**Kick-off: drinks-serving arm**

Our customer supplies equipment to builders of self-service drinks kiosks, who will bolt this product into their own counters. They need a six-axis collaborative robot arm with a two-finger gripper that takes a beer cup, tilts it under the tap and sets it down. Staff work beside it. Plan for 400 a year.

**Work**
- Payload 5 kg at the tool face, reach 850 mm.
- At least 150°/s on every axis. Travel at least ±300°, elbow ±140°.
- Repeatability ±0.1 mm.
- Cup: 104 mm high, 86 mm across the rim, 70 mm where it is gripped, tapering 6° a side.
- If power fails, the arm stays where it is and the cup stays held.
- Contact with a person must stop it. The kiosk builder assesses this to ISO/TS 15066.

**Fitting in**
- The counter has four M8 bolts from below, on a 160 mm square. The base stays inside a 230 mm square, supply plug excepted.
- Tool face to ISO 9409-1-50-4-M6, because some builders fit their own hands.
- The existing control box gives 48 V behind a 16 A fuse, CAN and protective earth.
- Typical draw 200 W, without fans: the kiosk is closed and warm.
- Total mass below 28 kg, so that two people can install it.

**Surroundings**
Beer, foam and a hose after closing: the arm is to meet IP66. No loose cable along the arm. Staff must see that it is live.

**Money and shop**
Direct cost aim: €8,500 with gripper, without control box. We are a machining and assembly shop. No single tool may cost more than €30,000. Two fitters build all the joints, so nothing may depend on shimming or setting by feel. Kiosk builders will want to exchange a joint on site.

**Design reasoning**

## What the shoulder has to carry

The worst pose is the arm stretched level with the tool turned outward. I split 817 mm between shoulder and wrist into 425 and 392 mm. The wrist adds 110.7 mm, so the last axis can stand 928 mm out and 850 mm is covered.

With estimated link masses, the shoulder moment is 9.81 × (7.9 × 0.21 + 4.2 × 0.60 + 1.25 × 0.82 + 1.25 × 0.90 + 6.6 × 0.97) = 125 Nm. The last term is 5 kg of payload, the hand and the tool end.

At wrist 1, 5 kg at the tool face acts at 147 mm and asks 7.2 Nm. Wrist housing, flange and hand bring that to about 11 Nm.

## Two joint sizes, set side by side

| Choice | Options | Outcome |
|---|---|---|
| Joint sizes | One size | A large joint weighs about 3.3 kg more than a wrist joint. Three of them at the wrist add 10 kg and break the mass limit |
| | Six sizes | Lightest, but six sets of tools at 400 a year each |
| | **Two sizes** | 1,200 joints of each size a year |
| Elbow | Fork, links in one plane | The forearm folds onto the upper arm |
| | **Links side by side** | Axes 148.4 mm apart leave 27 mm between 121 mm housings |
| Reducer | Planetary | 3 arcmin of play is 0.8 mm at 928 mm |
| | **Hollow strain wave** | No such play, and wires pass through its centre |
| Housings | Milled from bar | Most of a large block becomes chips, 2,400 times a year |
| | Pressure die casting | The hollow turns a corner, so a steel core cannot be drawn |
| | **Gravity die with sand core** | The core makes the corner; only the seats are milled |

The cost aim decides the last row. It also rules out six joint torque sensors: contact is sensed from motor current.

## What each axis gives

| | Base, shoulder, elbow | Three wrist axes |
|---|---|---|
| Motor | 400 W, 1.6 Nm | 100 W |
| Reducer | size 25, turns 101:1 | size 14, turns 101:1 |
| Rated / peak | 120 / 200 Nm | 14 / 36 Nm |
| Limited by | motor: 1.6 × 101 × 0.75 = 121 Nm | gear |
| Worst static need | 125 Nm | 11 Nm |

At 180°/s the motor turns 30 × 101 = 3,030 rpm. The large motors hold full torque to 2,400 rpm, or 143°/s, and run with a weakened field above that. Crossed rollers in each reducer carry the link, so no second output bearing is needed.

Each joint has a 17-bit encoder on the motor and a 19-bit one on the output. One output step is 0.011 mm at 928 mm.

## Holding still without power

A spring drops a pin between the teeth of a ring on the motor shaft. A rigid ring would send the whole stopping shock into the gear, so this one slips between two bronze faces: 270 N × 0.15 × 2 × 0.022 m = 1.8 Nm, or 180 Nm at the output. That holds 125 Nm and stays below the gear's 204 Nm peak only for friction of 0.105 to 0.17, which has to be measured. The wrist's 36 Nm equals its gear's peak, so it needs a weaker spring. The hub is pressed home on a shim, and its length sets the spring's height. The fitters adjust nothing.

## Wires that twist instead of bending

Wires outside the arm would catch cups, so they run inside it, and through each joint on its axis. A sheet bridge ties them above each hollow shaft, leaving 136 mm free in a large joint and 100 mm in a wrist joint. A full turn twists them 2,640°/m and 3,570°/m, against wire ratings of 2,990 and 3,950. Four AWG22 pairs share the 16 A. A 6.3 A fuse at the elbow guards the lighter wiring beyond it: one AWG20 pair, then three AWG26 pairs.

## Keeping beer out and heat moving

Fixed seams have an O-ring. Turning ones add a second, and a PTFE slide ring that a third presses on the next link's end face. Caps sit on 3 mm foam squeezed to 2 mm. Lip seals on the motor shaft keep gear grease off brake and encoders.

Without fans, heat must leave through the skin, so the housings are aluminium. The caps are plastic, smoked so that the board's red lamp shows.

## Tubes, seams and base

The upper tube is 88 mm across with a 5 mm wall. Stress is small: 125,000 Nmm / 25,600 mm³ = 4.9 MPa. Stiffness sets the size, since a 60 mm tube of the same wall would bend 3.4 times as far.

Every seam is a spigot with one dowel and radial screws under a rubber band: ten M4 in the large size, eight M3 in the small. The counter's bolts lie 113 mm from the centre, outside a compact foot of 86.5 mm radius. A 200 mm square plate therefore joins the two.

## A hand that keeps its grip

Air jaws need a hose through six joints and let go when pressure fails. I use a geared motor and an M6 screw. Its 3.4° lead angle lies below the friction angle, 5.7° for greased bronze on steel, so it holds unpowered.

A crosshead swings both parallelogram fingers. At 300 N on the screw, each finger presses 300 × 9.5 / (2 × 51.7) = 28 N, while the full cup weighs about 4 N. The jaws have the cup's taper, so it cannot slide down through them. Each finger opens 55 × (sin 67° − sin 20°) = 32 mm from the cup.

## Pieces and how they are made

| Pieces | Material | Process and what it asks |
|---|---|---|
| Joint housings | A356 | Gravity die, sand core; seats milled |
| Foot, elbow, arm tubes | A356 | Sand cast at 400 a year; sockets milled, spigots turned |
| Caps | Polycarbonate | Injection moulded; ribs and bosses drafted |
| Motor housings, rear plates | 6061-T6 | Turned; each bearing seat and pilot in one chucking |
| Output flanges | C45, wrist 6061-T6 | Turned, drilled |
| Motor shafts | 42CrMo4 | Turned, journals ground in line |
| Brake ring; preload ring | 42CrMo4 at 45 HRC; phosphor bronze | Laser cut |
| Cable bridges | 5052-H32 | Laser cut, one bend |
| Slide rings; seam rings | PTFE; NBR | Turned; compression moulded |
| Plate, bracket, gripper case, fingers | 6061-T6 | Milled |
| Finger links | 6061-T6 | Laser cut, holes reamed |
| Crosshead | Phosphor bronze | Milled; runs on the steel screw |
| Jaws, link covers, motor block | Acetal | Milled |

Reducers, motors, bearings, encoders, solenoids, gripper drive and tool changer are bought.

## Building and exchanging

Each joint is built and run in on the bench. The arm then goes up from the plate, link by link, with the wires threaded on the way. Plug housings go on afterwards, because no plug passes the shaft. On site, two screws free a cap and bare the board. A joint comes off after the bands, screws and dowels of both its seams; the dowels have a puller thread. Its wires are unplugged first, and their plug housings taken off.

## Check against the brief

The friction brake and splash-proof gripper motor asked for below are not yet in the model that follows. Both hold up its release.

| Target | Verdict |
|---|---|
| 5 kg | Missed as a continuous load when fully stretched: 125 Nm against 120 rated. Peak torque covers passing through. At the jaws 5 kg would ask 18.5 Nm of a 14 Nm wrist, so the rating holds at the tool face only. The controller lets 5 kg rest only with the tool face within 850 mm of the shoulder axis, not at the full 817 + 147 = 964 mm: 125 − 9.81 × 6.6 × 0.114 = 118 Nm. That is only 2% below the rating, on estimated masses to which the new brakes and hand will add, so it must be checked with weighed links. Above 120 Nm the shoulder needs a stronger motor; its gear bears 140 Nm on average |
| 850 mm | Met, 928 mm to the last axis |
| 150°/s | Met, 180°/s; less torque above 143°/s on the large joints |
| Travel | ±360°, elbow ±165° at the joints. Missed at the shoulder once mounted, because the upper arm meets the counter. Missed also wherever links would meet: among other poses, the controller bars wrist 2 near 180° with wrist 3 near zero, where the tool plug meets a housing. Question to the customer: is ±300° at the joints enough? A taller foot would not free the shoulder: the elbow swings in the plane of the base axis and would meet the foot instead |
| ±0.1 mm | To be tested |
| Cup | Geometry met; 28 N on a thin cup to be tested |
| Power failure | Cup: met by the screw. Arm: missed by a little. With four brake teeth a joint can turn up to 0.9° before one is caught by the pin, which at full reach is 14 mm from the shoulder alone. A spring-applied friction brake of the same slip torque (lower in the wrist), which grips at any angle, must replace pin and toothed ring; its closing time, room and share of the 200 W have to be worked out |
| Contact stop | To be tested; motor current is a coarser sense than torque sensors. The builder's ISO/TS 15066 assessment needs measured forces and pressures |
| Base, counter bolts | Met, 200 mm square of 230 allowed; four M8 threads on 160 mm |
| Tool face | Met: four M6 on a 50 mm circle, 63 mm spigot |
| 48 V, 16 A, CAN | Met by sharing: the controller keeps the joints to 48 × 16 = 768 W, though three large motors could take 1,200 W. Earth comes through the base socket |
| 200 W | To be tested; joint temperatures in a warm, closed kiosk have to be worked out |
| 28 kg | Met so far, 25.2 kg; the new brakes and gripper motor must add less than 2.8 kg |
| IP66 | Arm: to be tested. Gripper: missed. It is not sealed and would have to come off for hosing, which the customer has yet to accept; a sealed M8 screw cap, not yet among the pieces, must then close the arm's open socket. Under the tap the gripper still meets beer and foam. Its board must be potted, which the model does not show yet, and its geared motor must be bought splash-proof. Which motor, and how it fits, have to be worked out: the present one ends 2.5 mm short of the board, so a longer one may lengthen the hand |
| No loose cable | Met along the arm; one short lead loops at the hand |
| Live lamp | Open: the boards are modelled bare, so the lamp must be confirmed on their parts list; visibility to be tested |
| Tool limit | Not costed; dies and moulds need quotes before release |
| No setting by feel | Met as drawn: fixed stops and springs set brake and bearings. The friction brake must have a fixed air gap to keep it so |
| Joint exchange on site | To be tested: two seams to open, and plug housings to take off the wires |
| €8,500 | Not costed, so all pieces have to be priced; served by two joint sizes, cast housings and current sensing |

Two more weak spots remain. There are no hard stops, so software limits alone protect the wires, whose twisting life is untested. Stops that allow the full travel have to be designed, and that life tested. A pin dropping at full speed puts an estimated 900 MPa on a brake tooth, which is why that ring is hardened; the friction brake does away with it.

design.py (build123d, millimetres) builds the pieces and their assembly, and ends with product, the parts list, where each made piece names the folder of its shop programs. Its other words: bodies: what moves as one, the first standing still; joins: how the copies of a body hold; joints: a tree, each at 0 in the pose drawn; loops: pins that close a linkage; couples: gears, screws, belts and cables; order: each copy with the way it comes from, and how far; show: about six seconds of the product at work; stands: false if it is held, hung or bolted down; mounted: what a wall, door or bench holds; yearly: how many are made in a year; spec: the ratings, loads, sizes and flows of such a product; drives: what moves each axis; tools: tool points with their payload; unit: two parts of one bought reducer or screw; harnesses: wires and cables with their ends, holds and runs, cut to length; tolerances: datums, sizes and fits that matter, by piece. Part 1 of 3:

FILE: design.py
"""Six-axis collaborative arm, 5 kg and 850 mm, with a two-finger gripper that holds a beer cup."""

from functools import cache
from math import atan2, copysign, cos, hypot, radians, sin, sqrt, tan
from types import SimpleNamespace as Sizes

from build123d import *


# Axes
SHOULDER_HEIGHT = 169.2
SHOULDER_STEP = 148.4
UPPER_ARM = 425
FOREARM = 392
WRIST_STEP = 110.7
TOOL_STEP = 96.7
POSE = Sizes(base=-16.3, shoulder=7.5, elbow=-131.2, wrist_1=32.5, wrist_2=19, wrist_3=-1.5, finger=20)

# Standard parts
PITCH = {2: 0.4, 2.5: 0.45, 3: 0.5, 4: 0.7, 5: 0.8, 6: 1, 8: 1.25, 10: 1.5}
CLEAR = {2: 2.4, 2.5: 2.9, 3: 3.4, 4: 4.5, 5: 5.5, 6: 6.6, 8: 9}
CAP_HEAD = {2: (3.8, 1.5), 2.5: (4.5, 2), 3: (5.5, 2.5), 4: (7, 3), 5: (8.5, 4), 6: (10, 5), 8: (13, 6)}  # ISO 4762: head, key
BUTTON_HEAD = {2.5: (4.7, 1.4, 1.5), 3: (5.7, 1.65, 2), 4: (7.6, 2.2, 2.5)}  # ISO 7380: head, height, key
SUNK_HEAD, SUNK_RIM = {3: (5.6, 2), 4: (7.5, 2.5)}, 0.1  # DIN 965: head, key
BOARD_T = 1.6
WASHER = {2.5: (2.7, 6, 0.5), 3: (3.2, 7, 0.5), 8: (8.4, 16, 1.6)}  # bore, outside, thickness
CORD, CORD_GROOVE_W, CORD_GROOVE_DEPTH = 1.5, 2, 1.2
FACE_CORD, FACE_GROOVE_W, FACE_GROOVE_DEPTH = 2, 2.8, 1.6
PORT_CORD, PORT_GROOVE_W, PORT_GROOVE_DEPTH = 1, 1.3, 0.78

# Fits, on the radius
SLIP = 0.02
BOND = 0.03
PRESS = 0.02
DOWEL_PRESS = 0.01
BEARING_PRESS = 0.005
LOCATE = 0.005
BEARING_SLIP = 0.01
FLAT_PLAY = 0.03
SLIDE_GRIP = 0.04
FREE = 0.2
LEAD_IN = 0.5
EDGE = 0.3
FACE_BAND, HOLE_ZONE = 0.03, 0.1
K_BANDS = {"k5": [-0.008, 0.001], "k9": [0, 0.08]}  # from the sizes as drawn

# Nets, in the order of their plugs' pins
BUS, TOOL_BUS = ("+48V", "GND", "CANH", "CANL"), ("+24V", "GND", "RS485_A", "RS485_B")
MAIN_BUS, WRIST_BUS = (3 * BUS[:2] + BUS), (2 * BUS[:2] + BUS)  # four thin pairs feed the large joints, three the wrist
M8_PINS = (1, 3, 2, 4)  # of TOOL_BUS: IEC 61076-2-104 has the supply on 1 and 3
ENCODER_NETS, GRIP_MOTOR_NETS = ("+3V3", "GND", "SCK", "MISO", "CS1", "CS2"), ("MOTOR_A", "MOTOR_B", "+3V3", "GND", "ENC_A", "ENC_B")

# Joint modules. z runs along the axis toward the cap, from where the side branch (+x) crosses it. Radii end in _r.
LARGE = Sizes(
    name="Large", r=60.5, leg=74, step=SHOULDER_STEP, wall=5,
    rim=19.5, crown=(-13, 58), crown_r=43, crown_tilt=17, dome=4, cap_wall=2.4, cap_seat=59, flute_l=17, cap_screw=10, post_r=37.5, post_angle=78,
    rib_r=(47.5, 52.1), rib_z=-5, output_bolts=16,
    band_w=8, seam_at=6, socket_r=53, socket_depth=14, seam_screws=10, seam_screw=8, seam_sink=4, seam_dowel=(5, 12),  # socket
    bolt=4, bolts=12, case_r=51, case_screw=35, output_r=38.5, output_screw=20,
    gear_r=55, race_r=46, spline_r=42.5, cup_r=31, gear_z=(-78, -69, -51, -48), cam_w=9,  # size 25 hat gear
    shelf_z=(-44, -35), barrel_r=46.5,
    stator_r=40, gap_r=25, stack_z=(-38, -13), winding=4,
    bearing=(25, 37, 7), front_bearing_z=-52, preload_t=0.45, seat_r=14, bore_r=10, tube_r=9.5, tube_bearing=(17, 23, 4), shaft_ring=(23.9, 28.3, 1.2),
    brake_z=(-12, -10, -7.5, -4.5, -2), hub_r=18.5, hub_flat=17.5, brake_r=25, tooth_r=31.5, clutch_spring=(38, 47, 0.8),
    plate_z=(-1, 2, 9), plate_screw=(3, 12), pin_r=29, solenoid=(16, 15, 10, 5), leads_hole=6,
    code_r=20, code_h=3, code_hub_h=4, set_screw=(2.5, 4), post=3, spacer_h=20, post_h=12, board_r=45,
    cam_flat=11.3, cam_ring=(22.9, 27.3, 1.2), motor_seal=(25, 35, 4), output_seal=(22, 28, 4), bridge_x=10, bundle_r=2.3,
    bus=MAIN_BUS, tube_plug=(20, 113, 180), branch_plug=(29, 35, 180), lead_lengths=(87, 42, 58), lead_h=25, tube_lead=33, branch_lead=47)
WRIST = Sizes(
    name="Wrist", r=39.5, leg=55, step=WRIST_STEP, wall=4,
    rim=8,
    crown=(-6, 40), crown_r=30, crown_tilt=20, dome=3, cap_wall=2, cap_seat=40, flute_l=12, cap_screw=8, post_r=22, post_angle=90,
    rib_r=(30.8, 33.8), rib_z=-12.5, output_bolts=8,
    band_w=6.5, seam_at=5.5, socket_r=34.5, socket_depth=12.5, seam_screws=8, seam_screw=8, seam_sink=0, seam_dowel=(4, 10),  # socket
    bolt=3, bolts=8, case_r=32, case_screw=25, output_r=22, output_screw=16,
    gear_r=35, race_r=27.5, spline_r=25, cup_r=17.8, gear_z=(-58.5, -51.5, -37.5, -35.5), cam_w=6,  # size 14 hat gear
    shelf_z=(-33, -27), barrel_r=29,
    stator_r=25, gap_r=15.5, stack_z=(-27.5, -15.5), winding=3.5,
    bearing=(17, 26, 5), front_bearing_z=-38.5, preload_t=0.3, seat_r=9.5, bore_r=6.4, tube_r=6, tube_bearing=(10, 15, 4), shaft_ring=(16.2, 19.5, 1),
    brake_z=(-14.5, -13, -10.5, -8.5, -7), hub_r=11, hub_flat=10.4, brake_r=15.5, tooth_r=19, clutch_spring=(23, 30, 0.4),
    plate_z=(-6, -3.5, 1.5), plate_screw=(2, 10), pin_r=18.5, solenoid=(10, 9, 6, 3), leads_hole=3.5,
    code_r=13, code_h=2, code_hub_h=3.5, set_screw=(2, 3), post=2.5, spacer_h=14, post_h=10, board_r=30,
    cam_flat=7.55, cam_ring=(15.2, 18.5, 1), motor_seal=(17, 25, 3), output_seal=(15, 21, 3), bridge_x=-9, bundle_r=1.6,
    bus=WRIST_BUS, tube_plug=(21.5, 55, 270), branch_plug=(21.5, 22, 90), lead_lengths=(66, 40, 47), lead_h=20, tube_lead=32, branch_lead=32)
CORNER_FULLNESS, ELBOW_FULLNESS = 2.2, 0.9  # 0.7 is a round bend, more is squarer
SKIRT_BULGE = 0.02
CROWN_LINE_INSET, CROWN_LINE_R, LINE_DEPTH, FLUTE_DEPTH = 4, 0.6, 0.25, 0.6
BAND_T, BAND_STRETCH, LAND_STEP = 1, 0.4, 0.4
HEAD_SINK, NOSE_L, NOSE_CORD_AT, MOUTH_CORD_AT = 0.05, 4.5, 2.6, 2  # the nose and its O-ring count from the socket's floor
GASKET_T, GASKET_GAP = 3, 2  # closed-cell foam, free and squeezed
RIB_T, RIB_ANGLES, PEG_ANGLE = 1.6, (110, 250), 180
SLIDE_RING_T, SEAT_CORNER, GEAR_PILOT = 3, 1, 1
DOWEL_PLAY, DOWEL_FLOAT = 0.02, 0.5  # across a dowel's slot and along it
RING_LAND, RING_PLAY, RING_ROOM, RING_GAP = 1.5, 0.1, 1.5, 14  # of the motor shaft's retaining rings
SEAL_WEB, LIP_BITE, TUBE_HUB = 2, 0.15, 3.5
BRIDGE_T, BRIDGE_W, BRIDGE_TAB, BRIDGE_TIE, BRIDGE_NOTCH = 1, 6, 8.5, 5.5, (0.8, 3)
LEDGE = 3  # the shoulder that a spigot stops on
TUBE_WALL, TUBE_LIP, STUD, RUNNING_GAP = 2, 1.5, 6, 0.5
WAVES, SPRING_BITE, PRELOAD_ROOM = 3, 0.1, 1.5
BRAKE_TEETH, CLUTCH_PLAY, PIN_LIFT, PLATE_SCREWS = 4, 0.1, 0.8, 6
SOLENOID_ANGLE, SPACER_ANGLE, READER_ANGLE, SET_SCREW_ANGLE, LEADS_ANGLE = 135, 180, 225, 250, 315
READER_W, READER_L, READER_SCREWS = 8, 16, 11
TIE_BRIDGE, WRIST_OUTLET, OUTLET_LEAD = 3.5, (35, 112, 180), 47  # plugs are placed by radius and angle, and turned

# Foot and mounting plate
PLATE_W, PLATE_T, PLATE_CORNER, PLATE_ANCHORS = 200, 20, 4, 160
FOOT_R, FOOT_RIM_H, FOOT_CONE_H, FOOT_ROOM_R = 86.5, 10, 57, 61
FOOT_H = SHOULDER_HEIGHT - LARGE.step + LARGE.leg
FOOT_BOLT_R, FOOT_SEAT_H, FOOT_RECESS_D = 75, 20, 18
SOLE_SEAL_R, CLAMP_ANGLE, CLAMP_W, CLAMP_T, CLAMP_EYE_R, CLAMP_REACH = 63.5, 20, 9, 1, (2.1, 4), 10.5
BOSS_W, BOSS_H, BOSS_FACE, INLET_H, INLET_D, INLET_SEAT_D, INLET_SCREWS = 42, 43, 89, 22, 20, 36, 19.8  # M23 flange socket
BOSS_SLOPE, BOSS_DRAFT, BOSS_BLEND = 30, 1.5, 5
INLET_THREAD, INLET_NECK, INLET_L = 23, 8, 18
INLET_SEAL_R, LUG_R, EARTH_ANGLE, LUG_H, LUG_W, LUG_SEAT_D, TERMINAL_T = 10.5, 42, -50, 8, 10, 14, 0.8

# Arm tubes
UPPER_R, UPPER_WALL, UPPER_L = 44, 5, UPPER_ARM - 2 * LARGE.leg
FOREARM_R, FOREARM_WALL, FOREARM_L = 39, 4, FOREARM - LARGE.leg - WRIST.leg
UPPER_FLARE, FOREARM_FLARE = (9, 22), (6, 22)  # where the flare's slope begins and ends
SPIGOT_WALL = 11  # the seam threads stay blind

# Tool flange, ISO 9409-1-50-4-M6
FLANGE_L = TOOL_STEP - WRIST.step + WRIST.leg
ISO_CIRCLE_R, ISO_SPIGOT_R, ISO_RECESS_R, ISO_STEP, ISO_PIN_D = 25, 31.5, 15.75, 6, 6  # spigot h8, recess and pin hole H7
TOOL_DOWEL_L, TOOL_DOWEL_DEPTH = 8, 7.5
FLANGE_ROOM, FLANGE_PORT_Z, FLANGE_PORT_R = 27, -20, 38.5
FLANGE_LINE = (-13.4, -12.8)
TOOL_BOARD_R, TOOL_SPACER_R, TOOL_SPACER_H, TOOL_TIE = 29, 25, 3, Vector(-12, -6)
TOOL_HEADER, HEADER_PEGS, HEADER_PEG_D = (-13, 18.25, 245), (8.43, 3.75), 1.7  # Nano-Fit 105314

# Gripper. x runs out from the tool face, z is up.
CHANGER_R, CHANGER_X, CHANGER_HOLE_ANGLE = 35.5, (3, 16), -40
BRACKET_X, TILT_X, EAR_R, EAR_Y, DISC_T = 28, 50, 19, 35, 3  # the bracket has only its straight setting
BRACKET_SCREWS, TILT_SCREW_Z, DISC_SCREW_Z, PILOT_R = (20, 20), 8, 15.5, 8
FORK_PLAY, FORK_DOWEL, FORK_DOWELS_X, FORK_DOWELS_Z, FORK_DOWEL_SEAT = 0.03, (4, 10), (43, 63), -4.5, 4
CASE_H, CASE_CHAMFER = 18, 3.5
CASE_OUTLINE = [(30, 28, 5), (100, 28, 60), (122, 32, 30), (150, 26, 40), (173, 11, 10)]  # x, half width, corner radius
CASE_W = CASE_OUTLINE[0][1]
ROOM_X, ROOM_W, ROOM_H = 34, 18.5, 15
MOUTH_X, MOUTH_H, BLOCK_L = 121, 11, 14
CASE_SCREWS = [(x, y) for x in (38, 112) for y in (-22.5, 22.5)]  # from below
BLOCK_PINS = [(MOUTH_X + BLOCK_L / 2, y) for y in (-20, 20)]
CRANK_PIVOT, GUIDE_PIVOT = Vector(145, 17), Vector(161.5, 7.5)
LINK_L, LINK_W, LINK_T, LINK_Z = 55, 10, 4, 6.8
LEVER_L, LEVER_ANGLE, LEVER_W = 10, -128, 6.6
COVER_PINS, COVER_SPAN = (16, 36), (8, 44)
PIVOT_D, PIN_D, PIN_SEAT, SLOT_W, SLOT_DEPTH = 4, 3, 4.2, 3.1, 5.5
FINGER_T, JAW_T, JAW_Y, JAW_X, JAW_SCREWS_X = 13.4, 11, (38, 45), (219, 239), (224, 234)
FINGER_LUG = (8, 12)
FINGER_TIP_W, JAW_BORE_R, JAW_ROUND, JAW_HEEL_ANGLE = 8, 34, 1.5, 125
JAW_TIP_ANGLE, JAW_TIP_L = 40, 10  # the tip runs on straight, so that it leaves the cup as the finger swings back
CROSSHEAD_L, CROSSHEAD_W, TONGUE_W, TONGUE_H, GRIP_RANGE = 10, 21, 6, 13, (-2, 8)
GRIP_MOTOR_R, GRIP_MOTOR_L, GRIP_MOTOR_SCREWS, SPINDLE_L = 11, 52, 17, 35
THRUST_COLLAR_R, THRUST_COLLAR = 5.5, (-6, -3)
GRIP_BOARD, GRIP_BOARD_AT, GRIP_BOARD_HOLES = (31, 36), (51, 0, -12), [(-11.5, 0), (11.5, 14)]
GROMMET_AT, TOOL_CABLE_D, TOOL_PLUG_H, TOOL_PLUG_L = (62, -10), 3.6, 13, 34
CUP_X, CUP_R, CUP_Z, CUP_TAPER, CUP_RIM = 264, 35, (-54, 50), 6, 3.5

UP, DOWN = (Align.CENTER, Align.CENTER, Align.MIN), (Align.CENTER, Align.CENTER, Align.MAX)
ACROSS = Location(Plane((0, 0, 0), x_dir=(0, 0, 1), z_dir=(1, 0, 0)))  # turns z onto x
FLIP = Rot(180, 0, 0)


# Features that many pieces share

def polar(r, angle, z=0):
    return Vector(r * cos(radians(angle)), r * sin(radians(angle)), z)


def circle_of(count, r, z, offset=0.5):
    """Places on a bolt circle."""
    return [Rot(0, 0, (k + offset) * 360 / count) * Pos(r, 0, z) for k in range(count)]


def outline(corners, plane=Plane.XZ):
    """A closed sketch. A corner's third number rounds it; a negative one chamfers it."""
    with BuildSketch(plane, mode=Mode.PRIVATE) as sketch:
        with BuildLine():
            Polyline([corner[:2] for corner in corners], close=True)
        make_face()
        for u, v, size in (corner for corner in corners if len(corner) == 3):
            vertex = sketch.vertices().sort_by_distance((u, v, 0))[0]
            if size > 0:
                fillet(vertex, size)
            else:
                chamfer(vertex, -size)
    return sketch.sketch


def both_sides(half):
    return [*half, *[(x, -y, *rest) for x, y, *rest in reversed(half)]]


def ring_section(inner_r, outer_r, z0, z1, edge=0):
    return outline([(r, z, -edge) if edge else (r, z) for r, z in ((inner_r, z0), (outer_r, z0), (outer_r, z1), (inner_r, z1))])


def ring(inner_r, outer_r, z0, z1, edge=0, mode=Mode.ADD):
    revolve(ring_section(inner_r, outer_r, z0, z1, edge), Axis.Z, mode=mode)


def drill(places, d, depth):
    with Locations(*places):
        Cylinder(d / 2, depth, align=DOWN, mode=Mode.SUBTRACT)


def counterbore(seats, d, depth, head_d, head_room):
    """A clearance hole under each screw seat, and room for the head over it."""
    drill(seats, CLEAR[d], depth)
    drill([seat * FLIP for seat in seats], head_d, head_room)


def tap(places, d, depth):
    """A blind thread, drilled two pitches deeper."""
    drill(places, d, depth)
    drill(places, d - PITCH[d], depth + 2 * PITCH[d])


def dowel_slot(place, d, depth):
    """Fits a dowel closely across the place's x, and lets it float along x."""
    with BuildSketch(place, mode=Mode.PRIVATE) as slot:
        SlotCenterToCenter(DOWEL_FLOAT, d + DOWEL_PLAY)
    extrude(slot.sketch, -depth, mode=Mode.SUBTRACT)


def seam_places(s, r):
    """The radial screws of a seam. z = 0 is the socket's end face, and the socket lies below it."""
    return [place * ACROSS for place in circle_of(s.seam_screws, r, -s.seam_at)]


def seam_dowel_place(s, r):
    """The radial dowel that keys a seam. It goes in before the screws, through a slot in the socket, so the spigot still stops on its face."""
    return Pos(r, 0, -s.seam_at) * ACROSS


def band_span(s):
    """The band covers the screws, and so lies 2 mm off the socket's end"""
    return -s.seam_at - s.band_w / 2, -s.seam_at + s.band_w / 2


def band_groove(s):
    return ring_section(s.r - BAND_T, s.r, *band_span(s))


def collar_l(s):
    return -band_span(s)[0]


def countersink_d(s):
    return SUNK_HEAD[s.bolt][0] + 2 * (SUNK_RIM + HEAD_SINK)


def countersink_top(s):
    """The radius at which a seam's countersinks begin. A thick socket is counterbored, so that the heads bear close to the spigot"""
    return s.r - BAND_T - s.seam_sink


def nose_r(s):
    """A seam steps down behind its cross holes, so that the deep O-ring passes them untouched."""
    return s.socket_r - LEAD_IN


def socket_corners(s):
    step = NOSE_L - s.socket_depth
    return [(s.socket_r + LEAD_IN, 0), (s.socket_r, -LEAD_IN), (s.socket_r, step), (nose_r(s), step - LEAD_IN), (nose_r(s), -s.socket_depth)]


def socket(s, seam):
    """The female half of a seam: its bore, the seam ring's groove, and under that the countersinks and the dowel's slot."""
    run_out = 0 if s.seam_sink else HEAD_SINK
    start_r, sink_r = s.r - BAND_T + HEAD_SINK, countersink_d(s) / 2 + run_out
    screws = [seam * place for place in seam_places(s, start_r)]
    revolve(seam * outline([(0, 0), *socket_corners(s), (0, -s.socket_depth)]), Axis(seam), mode=Mode.SUBTRACT)
    revolve(seam * band_groove(s), Axis(seam), mode=Mode.SUBTRACT)
    drill(screws, CLEAR[s.bolt], s.r - s.socket_r)
    if s.seam_sink:
        drill(screws, countersink_d(s), start_r - countersink_top(s))
    with Locations(*[seam * place for place in seam_places(s, countersink_top(s) + run_out)]):
        Cone(1, sink_r, sink_r - 1, align=DOWN, mode=Mode.SUBTRACT)
    dowel_slot(seam * seam_dowel_place(s, start_r), s.seam_dowel[0], s.r - s.socket_r)


def spigot_corners(s, length):
    """The male half of a seam, from its tip to the step."""
    step, tip_r = NOSE_L - s.socket_depth + EDGE, nose_r(s) - 2 * SLIP
    return [(tip_r, -length, -EDGE), (tip_r, step - LEAD_IN), (s.socket_r - SLIP, step)]


def cord_seats(s):
    """Groove radius and place of a spigot's deep O-ring, and of the one at the mouth of a turning seam."""
    return (nose_r(s) - CORD_GROOVE_DEPTH, NOSE_CORD_AT - s.socket_depth), (s.socket_r - CORD_GROOVE_DEPTH, -MOUTH_CORD_AT)


def cord_grooves(s):
    return [ring_section(r, r + CORD_GROOVE_DEPTH, z - CORD_GROOVE_W / 2, z + CORD_GROOVE_W / 2) for r, z in cord_seats(s)]


def seam_reach(s, length):
    """How far a screw or dowel of this length enters the spigot from the floor of the seam ring's groove."""
    return length - (s.r - BAND_T - HEAD_SINK - s.socket_r)


def seam_thread(s):
    return round(seam_reach(s, s.seam_screw) + s.seam_sink + 1.6 * PITCH[s.bolt], 1)


def seam_dowel_hole(s):
    d, length = s.seam_dowel
    return d - 2 * DOWEL_PRESS, seam_reach(s, length) + 0.5


def spigot_holes(s, seam):
    tap([seam * place for place in seam_places(s, s.socket_r)], s.bolt, seam_thread(s))
    dowel, (d, depth) = seam * seam_dowel_place(s, s.socket_r), seam_dowel_hole(s)
    revolve(dowel * outline([(0, 0), (d / 2, 0), (d / 2, -depth), (0, -depth - 0.3 * d)]), Axis(dowel), mode=Mode.SUBTRACT)


def bend_body(r, down, along, fullness):
    """A round section that turns from -z to +x on a conic, tangent to both legs."""
    half_circle, weights = ((1, 0), (1, 2), (-1, 2), (-1, 0)), (3, 1, 1, 3)
    flanks = [Face.make_bezier_surface([[(u * r, v * y, -down), (u * r, v * y, -u * r), (along, v * y, -u * r)] for u, v in half_circle],
                                       [[w, w * fullness, w] for w in weights]) for y in (r, -r)]
    rims = ShapeList(edge for flank in flanks for edge in flank.edges())
    return Solid(Shell([*flanks, Face(Wire(rims.sort_by(Axis.Z)[:2])), Face(Wire(rims.sort_by(Axis.X)[-2:]))]))


# Housings and caps

def branch(s):
    return Pos(s.leg, 0, 0) * ACROSS


def rim_plane(s, lift=0):
    """The slanted plane on which the cap sits."""
    return Plane((-s.rim / 2, 0, s.rim / 2), x_dir=(1, 0, 1), z_dir=(-1, 0, 1)).offset(lift)


def housing_body(s, inset=0):
    return bend_body(s.r - inset, s.leg, s.leg - collar_l(s), CORNER_FULLNESS)


def housing_room(s):
    """The cored hollow above the gear's shelf, and its window into the branch."""
    floor, ledge_x = s.shelf_z[1], s.leg - s.socket_depth - LEDGE
    with BuildPart(mode=Mode.PRIVATE) as room:
        add(housing_body(s, s.wall))
        split(bisect_by=Plane.YZ.offset(ledge_x), keep=Keep.BOTTOM)
        with Locations(Pos(ledge_x, 0, 0) * ACROSS):
            Cylinder(s.socket_r - LEDGE, 2 * LEDGE, align=UP)
        split(bisect_by=Plane.XY.offset(floor))
    return room.part


def slide_recess(s):
    """Radius and floor of the room for the slide ring and the O-ring behind it."""
    return s.gear_r + FACE_GROOVE_W, s.leg - s.step + SLIDE_RING_T + FACE_GROOVE_DEPTH


def make_housing(s):
    (shelf, floor), (slide_r, slide_z) = s.shelf_z, slide_recess(s)
    with BuildPart() as housing:
        add(housing_body(s))
        split(bisect_by=rim_plane(s, -GASKET_GAP), keep=Keep.BOTTOM)
        with Locations(branch(s)):
            Cylinder(s.r - LAND_STEP, collar_l(s), align=DOWN)
        add(housing_room(s), mode=Mode.SUBTRACT)
        socket(s, branch(s))
        revolve(outline([(0, -s.leg), (slide_r + LEAD_IN, -s.leg), (slide_r, LEAD_IN - s.leg), (slide_r, slide_z), (s.gear_r, slide_z, -LEAD_IN), (s.gear_r, shelf, SEAT_CORNER),
                         (s.barrel_r + 0.5, shelf), (s.barrel_r + 0.5, floor + 1), (0, floor + 1)]), Axis.Z, mode=Mode.SUBTRACT)
        drill([*circle_of(s.bolts, s.case_r, floor + 2), polar(s.case_r, PEG_ANGLE, floor + 2)], s.bolt, floor + 2 - shelf)
    return housing.part


def rim_points(s, inset, lift=0):
    plane, skin = rim_plane(s, lift), housing_body(s, inset)
    rays = [Axis(plane.origin, plane.from_local_coords(polar(1, angle + 7.5)) - plane.origin) for angle in range(0, 360, 15)]
    return [max((hit for hit, _ in skin.find_intersection_points(ray)), key=ray.direction.dot) for ray in rays]


def closed_curve(points):
    return Wire(Edge.make_spline(points, periodic=True, parameters=list(range(len(points) + 1))))


def crown_plane(s):
    return Plane((s.crown[0], 0, s.crown[1])).rotated((0, -s.crown_tilt, 0))


def dome_r(s):
    return (s.crown_r ** 2 + s.dome ** 2) / (2 * s.dome)


def cap_body(s, inset=0):
    """A skirt lofted from the housing's rim to a tilted circle, under a shallow dome."""
    crown, rim = crown_plane(s), rim_points(s, inset)
    turns = [atan2(1.2 * sin(radians(angle + 7.5)), cos(radians(angle + 7.5))) for angle in range(0, 360, 15)]
    top = [crown.from_local_coords(((s.crown_r - inset) * cos(turn), (s.crown_r - inset) * sin(turn), -inset / 2)) for turn in turns]
    over = [Axis(a, b - a).intersect(crown.offset(s.dome + 1)) for a, b in zip(rim, top)]
    sections = [closed_curve(points) for points in (rim, [(a + b) / 2 + (b - crown.origin) * SKIRT_BULGE for a, b in zip(rim, over)], over)]
    with BuildPart(mode=Mode.PRIVATE) as body:
        add(Solid.make_loft(sections))
        with Locations(crown.offset(s.dome - dome_r(s))):
            Sphere(dome_r(s) - inset, rotation=(90, 0, 0), mode=Mode.INTERSECT)
        fillet(body.faces().filter_by(GeomType.SPHERE).edges(), s.cap_wall + 1 - inset)
    return body.part


def bridge_z(s):
    return board_z(s) + BOARD_T + s.post_h


def post_top(s):
    return bridge_z(s) + BRIDGE_T + s.post_h


def post_places(s, z):
    return [Rot(0, 0, side * s.post_angle) * Pos(s.post_r, 0, z) for side in (1, -1)]


def spacer_places(s, z):
    return [*post_places(s, z), Pos(polar(s.post_r, SPACER_ANGLE, z))]


def scallops(s, z, wall=0, mode=Mode.SUBTRACT):
    """The screws' seats open outward through the crown's edge."""
    with BuildSketch(*post_places(s, z), mode=Mode.PRIVATE) as seats:
        SlotCenterPoint((s.r / 2, 0), (0, 0), WASHER[s.post][1] + 0.3 + 2 * wall)
    extrude(seats.sketch, s.crown_r / 2, taper=-2, mode=mode)


def flutes(s):
    """Each scallop runs on down the skirt as a shallow flute."""
    with BuildPart(mode=Mode.PRIVATE) as cut:
        scallops(s, s.cap_seat - s.flute_l, -0.8, Mode.ADD)
        add(cap_body(s, FLUTE_DEPTH), mode=Mode.SUBTRACT)
    return cut.part


def cap_outside(s):
    """The cap's outer form, with the fine line round its dome and two scallops."""
    line_r = s.crown_r - CROWN_LINE_INSET
    line_z = sqrt((dome_r(s) + CROWN_LINE_R - LINE_DEPTH) ** 2 - line_r ** 2) + s.dome - dome_r(s)
    with BuildPart(mode=Mode.PRIVATE) as outside:
        add(cap_body(s))
        with Locations(crown_plane(s).offset(line_z)):
            Torus(line_r, CROWN_LINE_R, mode=Mode.SUBTRACT)
        scallops(s, s.cap_seat)
        add(flutes(s), mode=Mode.SUBTRACT)
    return outside.part


def cap_ribs(s, to_r=None):
    peg = s.bolt / 2 - 0.45
    sizes = [*((angle, *s.rib_r, s.rib_z) for angle in RIB_ANGLES), (PEG_ANGLE, s.case_r - peg, s.case_r + peg, s.shelf_z[0] + 2.5)]
    with BuildPart(mode=Mode.PRIVATE) as ribs:
        for angle, inner_r, outer_r, z in sizes:
            with BuildSketch(Rot(0, 0, angle) * Pos(inner_r, 0, z)):
                Rectangle((to_r or outer_r) - inner_r, RIB_T, align=(Align.MIN, Align.CENTER))
            extrude(amount=s.cap_seat - z, taper=-0.5)
    return ribs.part


def cap_tabs(s):
    """The ribs' ends reach into the housing; the one in the shelf holds the skirt's long end on its gasket."""
    return split(cap_ribs(s), rim_plane(s), Keep.BOTTOM, mode=Mode.PRIVATE)


def cap_inside(s):
    """The cap's hollow, less its ribs and the bosses that stand on the posts, with their screw holes."""
    hole_r, room_r = CLEAR[s.post] / 2, 0.6 * CAP_HEAD[s.post][0]
    with BuildPart(mode=Mode.PRIVATE) as inside:
        add(cap_body(s, s.cap_wall))
        add(cap_ribs(s, s.r), mode=Mode.SUBTRACT)
        scallops(s, post_top(s), RIB_T)
        with Locations(*post_places(s, post_top(s))):
            Cone(hole_r + 0.1, hole_r, s.cap_seat - post_top(s), align=UP)
            Cone(room_r + 0.1, room_r, STUD, align=DOWN)  # clears the post's corners
    return inside.part


def make_cap(s):
    with BuildPart() as cap:
        add(cap_outside(s))
        add(cap_inside(s), mode=Mode.SUBTRACT)
        add(cap_tabs(s))
    return cap.part


def make_gasket(s):
    lift = GASKET_T - GASKET_GAP
    outer, inner = (closed_curve([rim_plane(s, lift).to_local_coords(point) for point in rim_points(s, inset, lift)]) for inset in (0, s.cap_wall + 1))
    with BuildPart() as gasket:
        extrude(Face(outer, [inner]), GASKET_T, dir=(0, 0, 1))
    return gasket.part


def make_seam_ring(s):
    with BuildPart() as band:
        ring(s.r - BAND_T - BAND_STRETCH, s.r, *band_span(s))  # moulded under its groove's size
    return band.part


def slide_ring_section(s):
    """The turning seal: an O-ring presses its whole face onto the next socket's end. Its rim grips the recess with a few newtons,
    which centres it and keeps both rings in until the seam is shut."""
    face = s.leg - s.step
    return ring_section(s.gear_r + 0.1, slide_recess(s)[0] + SLIDE_GRIP, face, face + SLIDE_RING_T)


def make_slide_ring(s):
    with BuildPart() as slide:
        revolve(slide_ring_section(s), Axis.Z)
    return slide.part


# Inside a joint: made pieces

def output_seam(s):
    return Pos(0, 0, s.leg - s.step)


def output_face(s):
    return s.leg - s.step - s.socket_depth


def output_dish(s):
    return s.gear_z[0] - 2 * s.bolt - 0.5


def output_seats(s):
    return [place * FLIP for place in circle_of(s.output_bolts, s.output_r, output_dish(s) + s.bolt + 0.2)]


def dish_radii(s):
    return s.tube_r + TUBE_HUB, s.socket_r - LEDGE - 1


def output_seal_z(s):
    return s.gear_z[0] - EDGE - s.output_seal[2]


def output_flange_section(s):
    face, dish, back, spline, floor = output_face(s), output_dish(s), -s.leg, s.gear_z[0], output_seal_z(s)
    seat_r, mouth_r, seal_r, (hub_r, dish_r) = s.tube_r + BOND, s.tube_r - TUBE_WALL, s.output_seal[1] / 2, dish_radii(s)
    spigot = [(r, z + s.leg - s.step, *edge) for r, z, *edge in spigot_corners(s, s.socket_depth)]
    return outline([(mouth_r, face, TUBE_LIP - 0.1), (hub_r, face), (hub_r, dish), (dish_r, dish), (dish_r, face), *spigot, (s.socket_r - SLIP, back, -EDGE),
                    (s.spline_r, back, -LEAD_IN), (s.spline_r, spline), (seal_r, spline, -EDGE), (seal_r, floor), (seat_r, floor, -EDGE),
                    (seat_r, face + TUBE_LIP), (mouth_r, face + TUBE_LIP)])


def make_output_flange(s):
    with BuildPart() as flange:
        revolve(output_flange_section(s), Axis.Z)
        for groove in cord_grooves(s):
            revolve(output_seam(s) * groove, Axis.Z, mode=Mode.SUBTRACT)
        counterbore(output_seats(s), s.bolt, 5, 2 * s.bolt, 5)
        spigot_holes(s, output_seam(s))
    return flange.part


def board_z(s):
    return s.plate_z[2] + s.spacer_h


def cable_tube_section(s):
    bore_r, journal_r = s.tube_r - TUBE_WALL, s.tube_bearing[0] / 2 - LOCATE
    foot, shoulder, top = output_face(s) + TUBE_LIP, tube_bearing_z(s), board_z(s) + BOARD_T
    return outline([(bore_r, foot, -EDGE), (s.tube_r, foot, -EDGE), (s.tube_r, shoulder, -EDGE), (journal_r, shoulder), (journal_r, top, -EDGE), (bore_r, top, -EDGE)])


def make_cable_tube(s):
    with BuildPart() as tube:
        revolve(cable_tube_section(s), Axis.Z)
    return tube.part


def plate_screw_places(s, z):
    return circle_of(PLATE_SCREWS, (s.stator_r + s.barrel_r) / 2, z)


def gear_pilot_relief(s):
    """What is cut away round the pilot that centres the motor in the gear."""
    return ring_section(s.race_r - LOCATE, s.gear_r + 1, s.gear_z[3] - 2 * GEAR_PILOT, s.gear_z[3])


def motor_seal_z(s):
    return s.front_bearing_z - SEAL_WEB


def motor_housing_section(s):
    front, shelf, end, seat = s.gear_z[3] - GEAR_PILOT, s.shelf_z[0], s.plate_z[1], s.front_bearing_z
    seat_r, seal_r, floor = s.bearing[1] / 2 + BEARING_SLIP, s.motor_seal[1] / 2, motor_seal_z(s)
    mouth = floor - s.motor_seal[2] - EDGE
    return outline([(seal_r, mouth, -EDGE), (seat_r + 3, mouth, -LEAD_IN), (seat_r + 3, front), (s.gear_r - FREE, front),
                    (s.gear_r - FREE, shelf, -SEAT_CORNER), (s.barrel_r, shelf), (s.barrel_r, end, -EDGE), (s.stator_r, end, -EDGE),
                    (s.stator_r, s.stack_z[0]), (s.stator_r - 1, s.stack_z[0]), (s.stator_r - 1, shelf), (seat_r, shelf, -EDGE),
                    (seat_r, seat), (seal_r - 1, seat), (seal_r - 1, floor), (seal_r, floor)])


def make_motor_housing(s):
    with BuildPart() as barrel:
        revolve(motor_housing_section(s), Axis.Z)
        revolve(gear_pilot_relief(s), Axis.Z, mode=Mode.SUBTRACT)
        drill(circle_of(s.bolts, s.case_r, s.shelf_z[0]), CLEAR[s.bolt], 5)
        tap(plate_screw_places(s, s.plate_z[1]), s.plate_screw[0], STUD)
    return barrel.part


def reader_place(s):
    return Rot(0, 0, READER_ANGLE) * Pos(s.code_r + 0.5 + READER_W / 2, 0, s.plate_z[2])


def reader_h(s):
    return s.code_hub_h + 2 * s.code_h + 3 * RUNNING_GAP


def reader_screw_places(s, lift=0):
    return [reader_place(s) * Pos(0, side * READER_SCREWS / 2, lift) for side in (1, -1)]


def rear_plate_section(s):
    pilot, seat, back = s.plate_z
    seat_r, floor = s.bearing[1] / 2 + BEARING_SLIP, pilot + s.bearing[2] + PRELOAD_ROOM
    return outline([(seat_r, pilot, -EDGE), (s.stator_r - LOCATE, pilot, -EDGE), (s.stator_r - LOCATE, seat), (s.barrel_r, seat),
                    (s.barrel_r, back, -EDGE), (seat_r - 2.5, back), (seat_r - 2.5, floor), (seat_r, floor)])


def leads_hole(s):
    return polar(s.stator_r - 0.9 - s.leads_hole / 2, LEADS_ANGLE, s.plate_z[2])


def make_rear_plate(s):
    back, thick = s.plate_z[2], s.plate_z[2] - s.plate_z[0]
    with BuildPart() as plate:
        revolve(rear_plate_section(s), Axis.Z)
        drill([leads_hole(s)], s.leads_hole, thick)
        drill(plate_screw_places(s, back), CLEAR[s.plate_screw[0]], thick)
        drill(spacer_places(s, back), s.post, thick)
        drill(reader_screw_places(s), 2, thick)
        drill([polar(s.pin_r, SOLENOID_ANGLE, back)], s.solenoid[2], thick)
    return plate.part


def cam_face(s):
    return s.gear_z[0] + 1


def cam_seat(s):
    """The shaft's nose in the wave generator: its radius, the retaining ring's groove and the shoulder.
    The cam is 0.015 to 0.045 tight on it and driven by two flats; ring and shoulder take the gear's thrust both ways."""
    groove = cam_face(s) + RING_LAND + s.cam_ring[2] + RING_PLAY
    return s.bearing[0] / 2 - 0.5, groove, groove + 1.5 * s.cam_w


def cam_ring_groove(s):
    """To DIN 471."""
    cam_r, groove, _ = cam_seat(s)
    return ring_section(s.cam_ring[0] / 2, cam_r + FREE, cam_face(s) + RING_LAND, groove)


def shaft_ring_z(s):
    return s.front_bearing_z - s.shaft_ring[2] - RING_PLAY


def shaft_ring_groove(s):
    """To DIN 471. The front bearing stands between this ring and the shaft's shoulder, and takes the gear's thrust both ways."""
    return ring_section(s.shaft_ring[0] / 2, s.bearing[0] / 2 + FREE, shaft_ring_z(s), s.front_bearing_z)


def shaft_tip(s):
    return output_seal_z(s) + RUNNING_GAP


def shaft_end(s):
    return s.plate_z[2] + s.code_hub_h + s.code_h + 2 * RUNNING_GAP


def tube_bearing_z(s):
    return shaft_end(s) - s.tube_bearing[2]


def shaft_section(s, grinding_stock=0):
    (cam_r, _, nose), tip, face = cam_seat(s), shaft_tip(s), cam_face(s)
    land_r, cam_r, journal_r = (r + grinding_stock for r in (s.output_seal[0] / 2, cam_r + PRESS, s.bearing[0] / 2 + BEARING_PRESS))
    front, rear, end = s.front_bearing_z + s.bearing[2], s.plate_z[0], shaft_end(s)
    seat_r, collar = s.seat_r + PRESS + grinding_stock, s.stack_z[0]
    pocket_r, floor = s.tube_bearing[1] / 2 + LOCATE, tube_bearing_z(s) - RUNNING_GAP
    return outline([(s.bore_r, tip), (land_r - EDGE, tip), (land_r, tip + 3 * EDGE), (land_r, face), (cam_r, face, -EDGE), (cam_r, nose), (journal_r, nose, -0.2), (journal_r, front),
                    (s.seat_r, front), (s.seat_r, collar - 2), (s.seat_r + 2, collar - 2), (s.seat_r + 2, collar), (seat_r, collar), (seat_r, rear, -EDGE),
                    (journal_r, rear), (journal_r, end, -EDGE), (pocket_r, end, -EDGE), (pocket_r, floor), (s.bore_r, floor)])


def make_motor_shaft(s):
    with BuildPart() as shaft:
        revolve(shaft_section(s), Axis.Z)
        revolve(cam_ring_groove(s), Axis.Z, mode=Mode.SUBTRACT)
        revolve(shaft_ring_groove(s), Axis.Z, mode=Mode.SUBTRACT)
        with Locations(*[(0, side * (s.cam_flat + 2), cam_face(s)) for side in (1, -1)]):
            Box(20, 4, cam_seat(s)[2] - cam_face(s), align=UP, mode=Mode.SUBTRACT)
    return shaft.part


# The brake is a slip clutch. From the rotor on come a shim, a wave spring, the keyed preload ring, the toothed ring and the hub's flange;
# brake_z holds their upper faces. The shim is centred by the shaft and bonded with the rotor. The hub is pressed home on it,
# so the hub's own length sets the spring's height: nothing is adjusted.
# Two faces at a friction of 0.15 slip at 1.8 N m (270 N at 22 mm), in the wrist at 0.36 N m (88 N at 13.5 mm).

def brake_hub_section(s):
    shim, _, _, flange, back = s.brake_z
    return outline([(s.seat_r, shim, -EDGE), (s.hub_r, shim, -EDGE), (s.hub_r, flange), (s.brake_r, flange), (s.brake_r, back), (s.seat_r, back)])


def hub_flats_l(s):
    return s.brake_z[2] + RUNNING_GAP - s.brake_z[0]


def make_brake_hub(s):
    with BuildPart() as hub:
        revolve(brake_hub_section(s), Axis.Z)
        with Locations(*[(0, side * (s.hub_flat + 2), s.brake_z[0]) for side in (1, -1)]):
            Box(20, 4, hub_flats_l(s), align=UP, mode=Mode.SUBTRACT)
    return hub.part


def brake_star(s):
    with BuildSketch(mode=Mode.PRIVATE) as star:
        Circle(s.brake_r)
        with PolarLocations(s.tooth_r / 2, BRAKE_TEETH):
            RectangleRounded(s.tooth_r, s.solenoid[3] + 1, EDGE)
        fillet([v for v in star.vertices() if abs(hypot(v.X, v.Y) - s.brake_r) < 0.01], 1.5)
        Circle(s.hub_r + CLUTCH_PLAY, mode=Mode.SUBTRACT)
    return star.sketch


def make_brake_ring(s):
    with BuildPart() as toothed:
        extrude(brake_star(s), s.brake_z[3] - s.brake_z[2])
    return toothed.part


def preload_ring_outline(s):
    with BuildSketch(mode=Mode.PRIVATE) as bore:
        Circle(s.hub_r + CLUTCH_PLAY)
        Rectangle(3 * s.hub_r, 2 * (s.hub_flat + CLUTCH_PLAY), mode=Mode.INTERSECT)
    with BuildSketch(mode=Mode.PRIVATE) as plate:
        Circle(s.brake_r)
        add(bore.sketch, mode=Mode.SUBTRACT)
    return plate.sketch


def make_preload_ring(s):
    with BuildPart() as preload:
        extrude(preload_ring_outline(s), s.brake_z[2] - s.brake_z[1])
    return preload.part


def make_drive_board(s):
    with BuildPart() as board:
        ring(s.tube_r + 1, s.board_r, 0, BOARD_T)
        drill([*spacer_places(s, BOARD_T), (s.board_r - TIE_BRIDGE, 0, BOARD_T)], s.post + 0.2, BOARD_T)
    return board.part


def bridge_tab(s):
    """The frame of the cable bridge's tab: its face, which the wires lie on, with x toward the bridge."""
    return Pos(copysign(s.bundle_r, s.bridge_x), 0) * Rot(0, 0, 180 * (s.bridge_x < 0))


def bridge_outline(s):
    """What stays flat of the cable bridge."""
    middle = Vector(s.bridge_x, 0)
    with BuildSketch(mode=Mode.PRIVATE) as flat:
        for post in post_places(s, 0):
            SlotCenterPoint((middle + post.position) / 2, middle, BRIDGE_W)
        with Locations(bridge_tab(s) * Pos(2 * BRIDGE_T, 0)):
            Rectangle(abs(s.bridge_x) / 2, BRIDGE_W - 1, align=(Align.MIN, Align.CENTER))
        with Locations(*post_places(s, 0)):
            Circle(CLEAR[s.post] / 2, mode=Mode.SUBTRACT)
    return flat.sketch


def make_cable_bridge(s):
    """Clamped between the posts, it holds the wires on the axis over the cable tube, so that they twist without bending."""
    (depth, length), t = BRIDGE_NOTCH, BRIDGE_T
    with BuildPart() as bridge:
        extrude(bridge_outline(s), t)
        extrude(bridge_tab(s) * outline([(0, 0, 2 * t), (3 * t, 0), (3 * t, t), (t, t, t), (t, BRIDGE_TAB), (0, BRIDGE_TAB)]), (BRIDGE_W - 1) / 2, both=True)
        with Locations(*[bridge_tab(s) * Pos(0, side * (BRIDGE_W - 1) / 2, BRIDGE_TIE) for side in (1, -1)]):
            Box(3 * t, 2 * depth, length, mode=Mode.SUBTRACT)
    return bridge.part


# Inside a joint: bought pieces

def track(r, middle, half):
    return [(r, middle - half), (r + half, middle), (r, middle + half)]


def raceway(s, r):
    return track(r, (s.gear_z[1] + s.gear_z[2]) / 2, s.bolt / 2)


def make_output_bearing_outer(s):
    _, front, back, _ = s.gear_z
    with BuildPart() as outer:
        revolve(outline([(s.race_r, front), *raceway(s, s.race_r), (s.race_r, back), (s.gear_r - SLIP, back), (s.gear_r - SLIP, front, -EDGE)]), Axis.Z)
        drill(circle_of(s.bolts, s.case_r, back), CLEAR[s.bolt], back - front)
    return outer.part


def make_output_bearing_inner(s):
    front, back, r = s.gear_z[1] - 0.5, s.gear_z[2] - 1, s.race_r - 0.05
    with BuildPart() as inner:
        revolve(outline([(r, front), *raceway(s, r), (r, back), (s.cup_r + 1, back), (s.cup_r + 1, front)]), Axis.Z)
        drill([place * FLIP for place in circle_of(s.output_bolts, s.output_r, front)], s.bolt, 9)
    return inner.part


def make_flexspline(s):
    mouth, _, front, back = s.gear_z
    brim = back - GEAR_PILOT - RUNNING_GAP
    with BuildPart() as hat:
        revolve(outline([(s.cup_r - 0.5, mouth + 1), (s.cup_r, mouth + 1), (s.cup_r, brim - 0.4), (s.race_r, brim - 0.4), (s.race_r, front), (s.gear_r - SLIP, front),
                         (s.gear_r - SLIP, back, -EDGE), (s.race_r, back, -0.2), (s.race_r, brim), (s.cup_r - 0.5, brim)]), Axis.Z)
        drill(circle_of(s.bolts, s.case_r, back), CLEAR[s.bolt], back - front)
    return hat.part


def make_circular_spline(s):
    with BuildPart() as spline:
        ring(s.cup_r + 0.1, s.spline_r - SLIP, s.gear_z[0], s.gear_z[1] - 0.5, LEAD_IN)
        drill(circle_of(s.output_bolts, s.output_r, s.gear_z[1]), CLEAR[s.bolt], 10)
    return spline.part


def make_wave_generator(s):
    """Its hub is ordered bored H7, with two flats and a recess for the retaining ring."""
    (bore_r, groove, nose), face = cam_seat(s), cam_face(s)
    with BuildPart() as cam:
        ring(0, s.cup_r - 0.55, face, face + s.cam_w)
        ring(0, bore_r + 3, face, nose)
        ring(0, s.cam_ring[1] / 2 + RING_ROOM, face, groove, mode=Mode.SUBTRACT)
        for z in (face, face + s.cam_w - 1):
            ring(0.78 * s.cup_r, 0.92 * s.cup_r, z, z + 1, mode=Mode.SUBTRACT)  # the ball track of its thin bearing
        with BuildSketch(Plane.XY.offset(groove)):
            Circle(bore_r)
            Rectangle(3 * bore_r, 2 * (s.cam_flat + FLAT_PLAY), mode=Mode.INTERSECT)
        extrude(amount=nose - groove, mode=Mode.SUBTRACT)
        revolve(outline([(0, nose - 3 * EDGE), (bore_r + 0.1 - 3 * EDGE, nose - 3 * EDGE), (bore_r + 0.1, nose), (0, nose)]), Axis.Z, mode=Mode.SUBTRACT)
    return cam.part


def make_retaining_ring(bore, outside, thickness):
    """Its gap lies over one of the shaft's flats."""
    with BuildPart() as clip:
        revolve(Rot(0, 0, 90 + RING_GAP / 2) * ring_section(bore / 2, outside / 2, 0, thickness), Axis.Z, 360 - RING_GAP)
    return clip.part


def make_lip_seal(bore, outside, width):
    """Its back stands on z = 0, and its lip leans toward the grease."""
    lip_r, rim_r, wall = bore / 2 - LIP_BITE, outside / 2 + PRESS, width / 4
    with BuildPart() as seal:
        revolve(outline([(lip_r + wall, 0), (rim_r, 0, -EDGE), (rim_r, width), (rim_r - wall, width), (rim_r - wall, wall), (lip_r + 1.5 * wall, wall),
                         (lip_r + 0.6 * wall, 3.5 * wall), (lip_r, 3 * wall)]), Axis.Z)
    return seal.part


def make_stator(s):
    front, back = s.stack_z
    with BuildPart() as stator:
        ring(s.gap_r + 0.5, s.stator_r - BOND, front, back, EDGE)
        ring(s.gap_r + 2.5, s.stator_r - 1.5, front - s.winding, back + s.winding, EDGE)
    return stator.part


def make_rotor(s):
    with BuildPart() as rotor:
        ring(s.seat_r + PRESS + BOND, s.gap_r, *s.stack_z, EDGE)
    return rotor.part


def bearing_section(size, seat_d, play=0):
    bore, outside, width = size
    r = bore / 2 + 0.16 * (outside - bore) + play
    return outline([(seat_d / 2, 0, -EDGE), (r, 0, -EDGE), *track(r, width / 2, width / 4), (r, width, -EDGE), (seat_d / 2, width, -EDGE)])


def make_bearing_inner(size):
    with BuildPart() as inner:
        revolve(bearing_section(size, size[0]), Axis.Z)
    return inner.part


def make_bearing_outer(size):
    with BuildPart() as outer:
        revolve(bearing_section(size, size[1], 0.05), Axis.Z)
    return outer.part


def make_wave_spring(bore, outside, thickness, room):
    rise = room - thickness + 2 * SPRING_BITE
    edges = [closed_curve([polar(d / 2, angle, rise * sin(radians(WAVES * angle / 2)) ** 2 - SPRING_BITE) for angle in range(0, 360, 15)]).edge()
             for d in (bore, outside)]
    with BuildPart() as spring:
        add(Solid.extrude(Face.make_surface_from_curves(*edges), (0, 0, thickness)))
    return spring.part


def make_wave_washer(s):
    return make_wave_spring(s.bearing[1] - 4.8, s.bearing[1] - 1, s.preload_t, PRELOAD_ROOM)


def make_clutch_spring(s):
    return make_wave_spring(*s.clutch_spring, s.brake_z[1] - s.brake_z[0])


def clutch_shim(s):
    return 2 * s.seat_r + CLUTCH_PLAY, s.clutch_spring[1], s.brake_z[0] - s.stack_z[1]


def make_solenoid(s):
    d, height, thread, pin = s.solenoid
    with BuildPart() as solenoid:
        Cylinder(d / 2, height, align=UP)
        Cylinder(thread / 2, s.plate_z[2] - s.plate_z[0], align=DOWN)
        drill([(0, 0, height - 2)], pin + 0.1, 30)
    return solenoid.part


def make_brake_pin(s):
    with BuildPart() as pin:
        ring(0, s.solenoid[3] / 2, s.brake_z[3] + PIN_LIFT - s.plate_z[2], s.solenoid[1] - 2)
    return pin.part


def set_screw_places(s):
    """In the hubs of the motor's encoder ring and of the output's."""
    hubs = (s.bearing[0], s.plate_z[2] + RUNNING_GAP), (s.tube_bearing[0], shaft_end(s) + RUNNING_GAP + s.code_h)
    return [Rot(0, 0, SET_SCREW_ANGLE) * Pos(bore / 2 + s.set_screw[1], 0, z + s.code_hub_h / 2) * ACROSS for bore, z in hubs]


def make_motor_encoder_ring(s):
    """Its sleeve stands on the rear bearing's inner ring."""
    r, hub, top = s.bearing[0] / 2, s.plate_z[2] + RUNNING_GAP, shaft_end(s) - RUNNING_GAP
    with BuildPart() as code:
        for outer_r, z in ((r + 1.2, s.plate_z[0] + s.bearing[2]), (r + s.set_screw[1], hub), (s.code_r, top - s.code_h)):
            ring(r + BEARING_PRESS + LOCATE, outer_r, z, top)
        drill(set_screw_places(s)[:1], s.set_screw[0], s.set_screw[1] + 1)
    return code.part

def make_output_encoder_ring(s):
    """It stands on the tube bearing's inner ring, and holds that against the tube's shoulder."""
    r, track_z = s.tube_bearing[0] / 2, shaft_end(s) + RUNNING_GAP
    with BuildPart() as code:
        ring(r, r + 0.7, shaft_end(s), track_z)
        ring(r, s.code_r, track_z, track_z + s.code_h)
        ring(r, r + s.set_screw[1], track_z, track_z + s.code_h + s.code_hub_h)
        drill(set_screw_places(s)[1:], s.set_screw[0], s.set_screw[1] + 1)
    return code.part


def make_encoder_reader(s):
    with BuildPart() as reader:
        Box(READER_W, READER_L, 3, align=UP)
        Box(READER_W, READER_SCREWS - 4.5, reader_h(s), align=UP)
        drill([(0, side * READER_SCREWS / 2, 3) for side in (1, -1)], CLEAR[2], 3)
    return reader.part


def make_cable_bush(s):
    """Keeps the twisting wires off the tube's edge."""
    r = s.tube_r - TUBE_WALL
    with BuildPart() as bush:
        revolve(outline([(r - 0.6, -5), (r + PRESS, -5, -EDGE), (r + PRESS, 0), (s.tube_r, 0), (s.tube_r, 1.5, 0.5), (r - 0.6, 1.5, 1.5)]), Axis.Z)
    return bush.part


def leads_bush_l(s):
    return s.plate_z[2] - s.stack_z[1] - s.winding - RUNNING_GAP


def make_leads_bush(s):
    """A stiff sleeve that takes the motor's leads from the winding past the brake's teeth."""
    r = s.leads_hole / 2
    with BuildPart() as bush:
        ring(r - 0.4, r - BOND, -leads_bush_l(s), 0)
        ring(r - 0.4, r + 1, 0, 0.8)
    return bush.part


@cache
def make_o_ring(bore_r, cord):
    with BuildPart() as seal:
        Torus(bore_r + cord / 2, cord / 2)
    return seal.part


# Base

def foot_bolt_places(z):
    return circle_of(4, FOOT_BOLT_R, z)


def foot_dowel_places(z):
    return circle_of(2, FOOT_BOLT_R, z)


def anchor_places():
    return [Pos(x * PLATE_ANCHORS / 2, y * PLATE_ANCHORS / 2) * FLIP for x in (-1, 1) for y in (-1, 1)]


def make_mounting_plate():
    with BuildPart() as plate:
        with BuildSketch():
            RectangleRounded(PLATE_W, PLATE_W, PLATE_CORNER)
        extrude(amount=PLATE_T)
        chamfer(plate.edges().group_by(Axis.Z)[-1], 1)
        drill(foot_bolt_places(PLATE_T), 8, PLATE_T)
        drill(foot_dowel_places(PLATE_T), 6 - 2 * DOWEL_PRESS, 10)
        tap(anchor_places(), 8, 12)  # bolted from under the counter
    return plate.part


INLET = Pos(BOSS_FACE - 2, 0, INLET_H) * ACROSS


def inlet_screw_places(lift=0):
    return [Pos(x * INLET_SCREWS / 2, y * INLET_SCREWS / 2, lift) for x in (-1, 1) for y in (-1, 1)]


def foot_body():
    """The cone, and the socket's boss blended into it."""
    ends, neck = (LARGE.r - 20, BOSS_FACE + 2 * BOSS_BLEND), FOOT_H - collar_l(LARGE)
    roof = [(x, BOSS_H + (BOSS_FACE - x) * tan(radians(BOSS_SLOPE))) for x in ends]
    with BuildPart(mode=Mode.PRIVATE) as boss:
        extrude(outline([*((x, -5) for x in ends), *roof[::-1]]), BOSS_W / 2, both=True, taper=BOSS_DRAFT)
        fillet(boss.edges().group_by(Axis.Y)[0] + boss.edges().group_by(Axis.Y)[-1], 2.5)
        split(bisect_by=Plane.XY)
    with BuildPart(mode=Mode.PRIVATE) as body:
        revolve(outline([(0, 0), (FOOT_R, 0), (FOOT_R, FOOT_RIM_H, 3), (LARGE.r, FOOT_CONE_H, 25), (LARGE.r, neck), (0, neck)], Plane.YZ), Axis.Z)
        add(boss.part)
        fillet([edge for edge in body.edges(Select.NEW) if edge.center().Z > 1 and abs(edge.center().Y) > 1], BOSS_BLEND)
        for side in (1, -1):
            split(bisect_by=Plane((BOSS_FACE, 0, 0), z_dir=polar(1, side * BOSS_DRAFT)), keep=Keep.BOTTOM)
        fillet([edge for edge in body.faces().group_by(Axis.X, tol_digits=2)[-1].edges() if edge.center().Z > 1 and abs(edge.center().Y) > 1], 1.5)
    return body.part


EARTH, CLAMP = (Rot(0, 0, angle) * Pos(LUG_R, 0, LUG_H) for angle in (EARTH_ANGLE, CLAMP_ANGLE))
CLAMP_EYE = Pos(0, -CLAMP_REACH, CLAMP_EYE_R[1]) * ACROSS


def foot_room(past=0):
    """The cored hollow, less the lugs for the earth screw and the cable clamp."""
    neck_r, ledge_r, ledge_z = LARGE.r - LARGE.wall - 1, LARGE.socket_r - LEDGE, FOOT_H - LARGE.socket_depth - LEDGE
    with BuildPart(mode=Mode.PRIVATE) as room:
        revolve(outline([(0, -past), (FOOT_ROOM_R, -past), (FOOT_ROOM_R, BOSS_H, 10), (neck_r, FOOT_CONE_H, 10), (neck_r, ledge_z - 6, 3),
                         (ledge_r, ledge_z), (ledge_r, FOOT_H + past), (0, FOOT_H + past)]), Axis.Z)
        with BuildSketch(*[lug * Pos(0, 0, 1.6) for lug in (EARTH, CLAMP)]):
            SlotCenterPoint((FOOT_ROOM_R - LUG_R, 0), (0, 0), LUG_W)
        extrude(amount=-LUG_H - 3.1, mode=Mode.SUBTRACT)
    return room.part


def make_foot():
    with BuildPart() as foot:
        add(foot_body())
        ring(0, LARGE.r - LAND_STEP, FOOT_H - collar_l(LARGE), FOOT_H)
        add(foot_room(), mode=Mode.SUBTRACT)
        drill([EARTH * FLIP, CLAMP * FLIP], LUG_SEAT_D, 2)
        drill([EARTH, CLAMP], 4, LUG_H)
        socket(LARGE, Pos(0, 0, FOOT_H))
        counterbore(foot_bolt_places(FOOT_SEAT_H), 8, FOOT_SEAT_H, FOOT_RECESS_D, 40)
        drill([place * FLIP for place in foot_dowel_places(0)], 6.05, 8)
        ring(SOLE_SEAL_R, SOLE_SEAL_R + FACE_GROOVE_W, 0, FACE_GROOVE_DEPTH, mode=Mode.SUBTRACT)
        drill([INLET], INLET_D, 35)
        drill([INLET * FLIP], INLET_SEAT_D, 3)
        tap([INLET * place for place in inlet_screw_places()], 2.5, 7)
    return foot.part


def make_cable_clamp():
    with BuildPart() as clamp:
        with BuildSketch():
            Circle(CLAMP_W / 2)
            Rectangle(CLAMP_W, CLAMP_REACH - 1, align=(Align.CENTER, Align.MAX))
            Circle(CLEAR[4] / 2, mode=Mode.SUBTRACT)
        extrude(amount=CLAMP_T)
        with Locations(CLAMP_EYE):
            Cylinder(CLAMP_EYE_R[1], CLAMP_W + 2)
            Cylinder(CLAMP_EYE_R[0], CLAMP_W + 2, mode=Mode.SUBTRACT)
    return clamp.part


def port_groove(r):
    ring(r, r + PORT_GROOVE_W, 0, PORT_GROOVE_DEPTH, mode=Mode.SUBTRACT)


def make_base_socket():
    with BuildPart() as inlet:
        with BuildSketch():
            RectangleRounded(26, 26, 3)
        extrude(amount=2.5)
        ring(0, INLET_D / 2 - 0.2, -12, INLET_NECK)
        ring(0, INLET_THREAD / 2, INLET_NECK, INLET_L)
        drill(inlet_screw_places(2.5), CLEAR[2.5], 2.5)
        port_groove(INLET_SEAL_R)
    return inlet.part


def make_base_plug():
    with BuildPart() as plug:
        revolve(outline([(INLET_THREAD / 2, 5), (14, 5, -1), (14, 24, -1), (12.5, 24), (12.5, 44), (13.5, 44), (13.5, 48), (12, 48), (12, 51),
                         (13, 51), (13, 62, 3), (7, 68), (0, 68), (0, INLET_L), (INLET_THREAD / 2, INLET_L)]), Axis.Z)
        drill(circle_of(16, 14.6, 22), 2.4, 15)  # the coupling nut's grip
    return plug.part


# Arm

def tube_end_corners(s, z, way):
    """A tube's male end, from its bore round to its shoulder at z."""
    length = s.socket_depth - 0.5
    corners = [(s.socket_r - SPIGOT_WALL, -length), *spigot_corners(s, length), (s.socket_r - SLIP, 0)]
    return [(r, z - way * depth, *edge) for r, depth, *edge in corners]
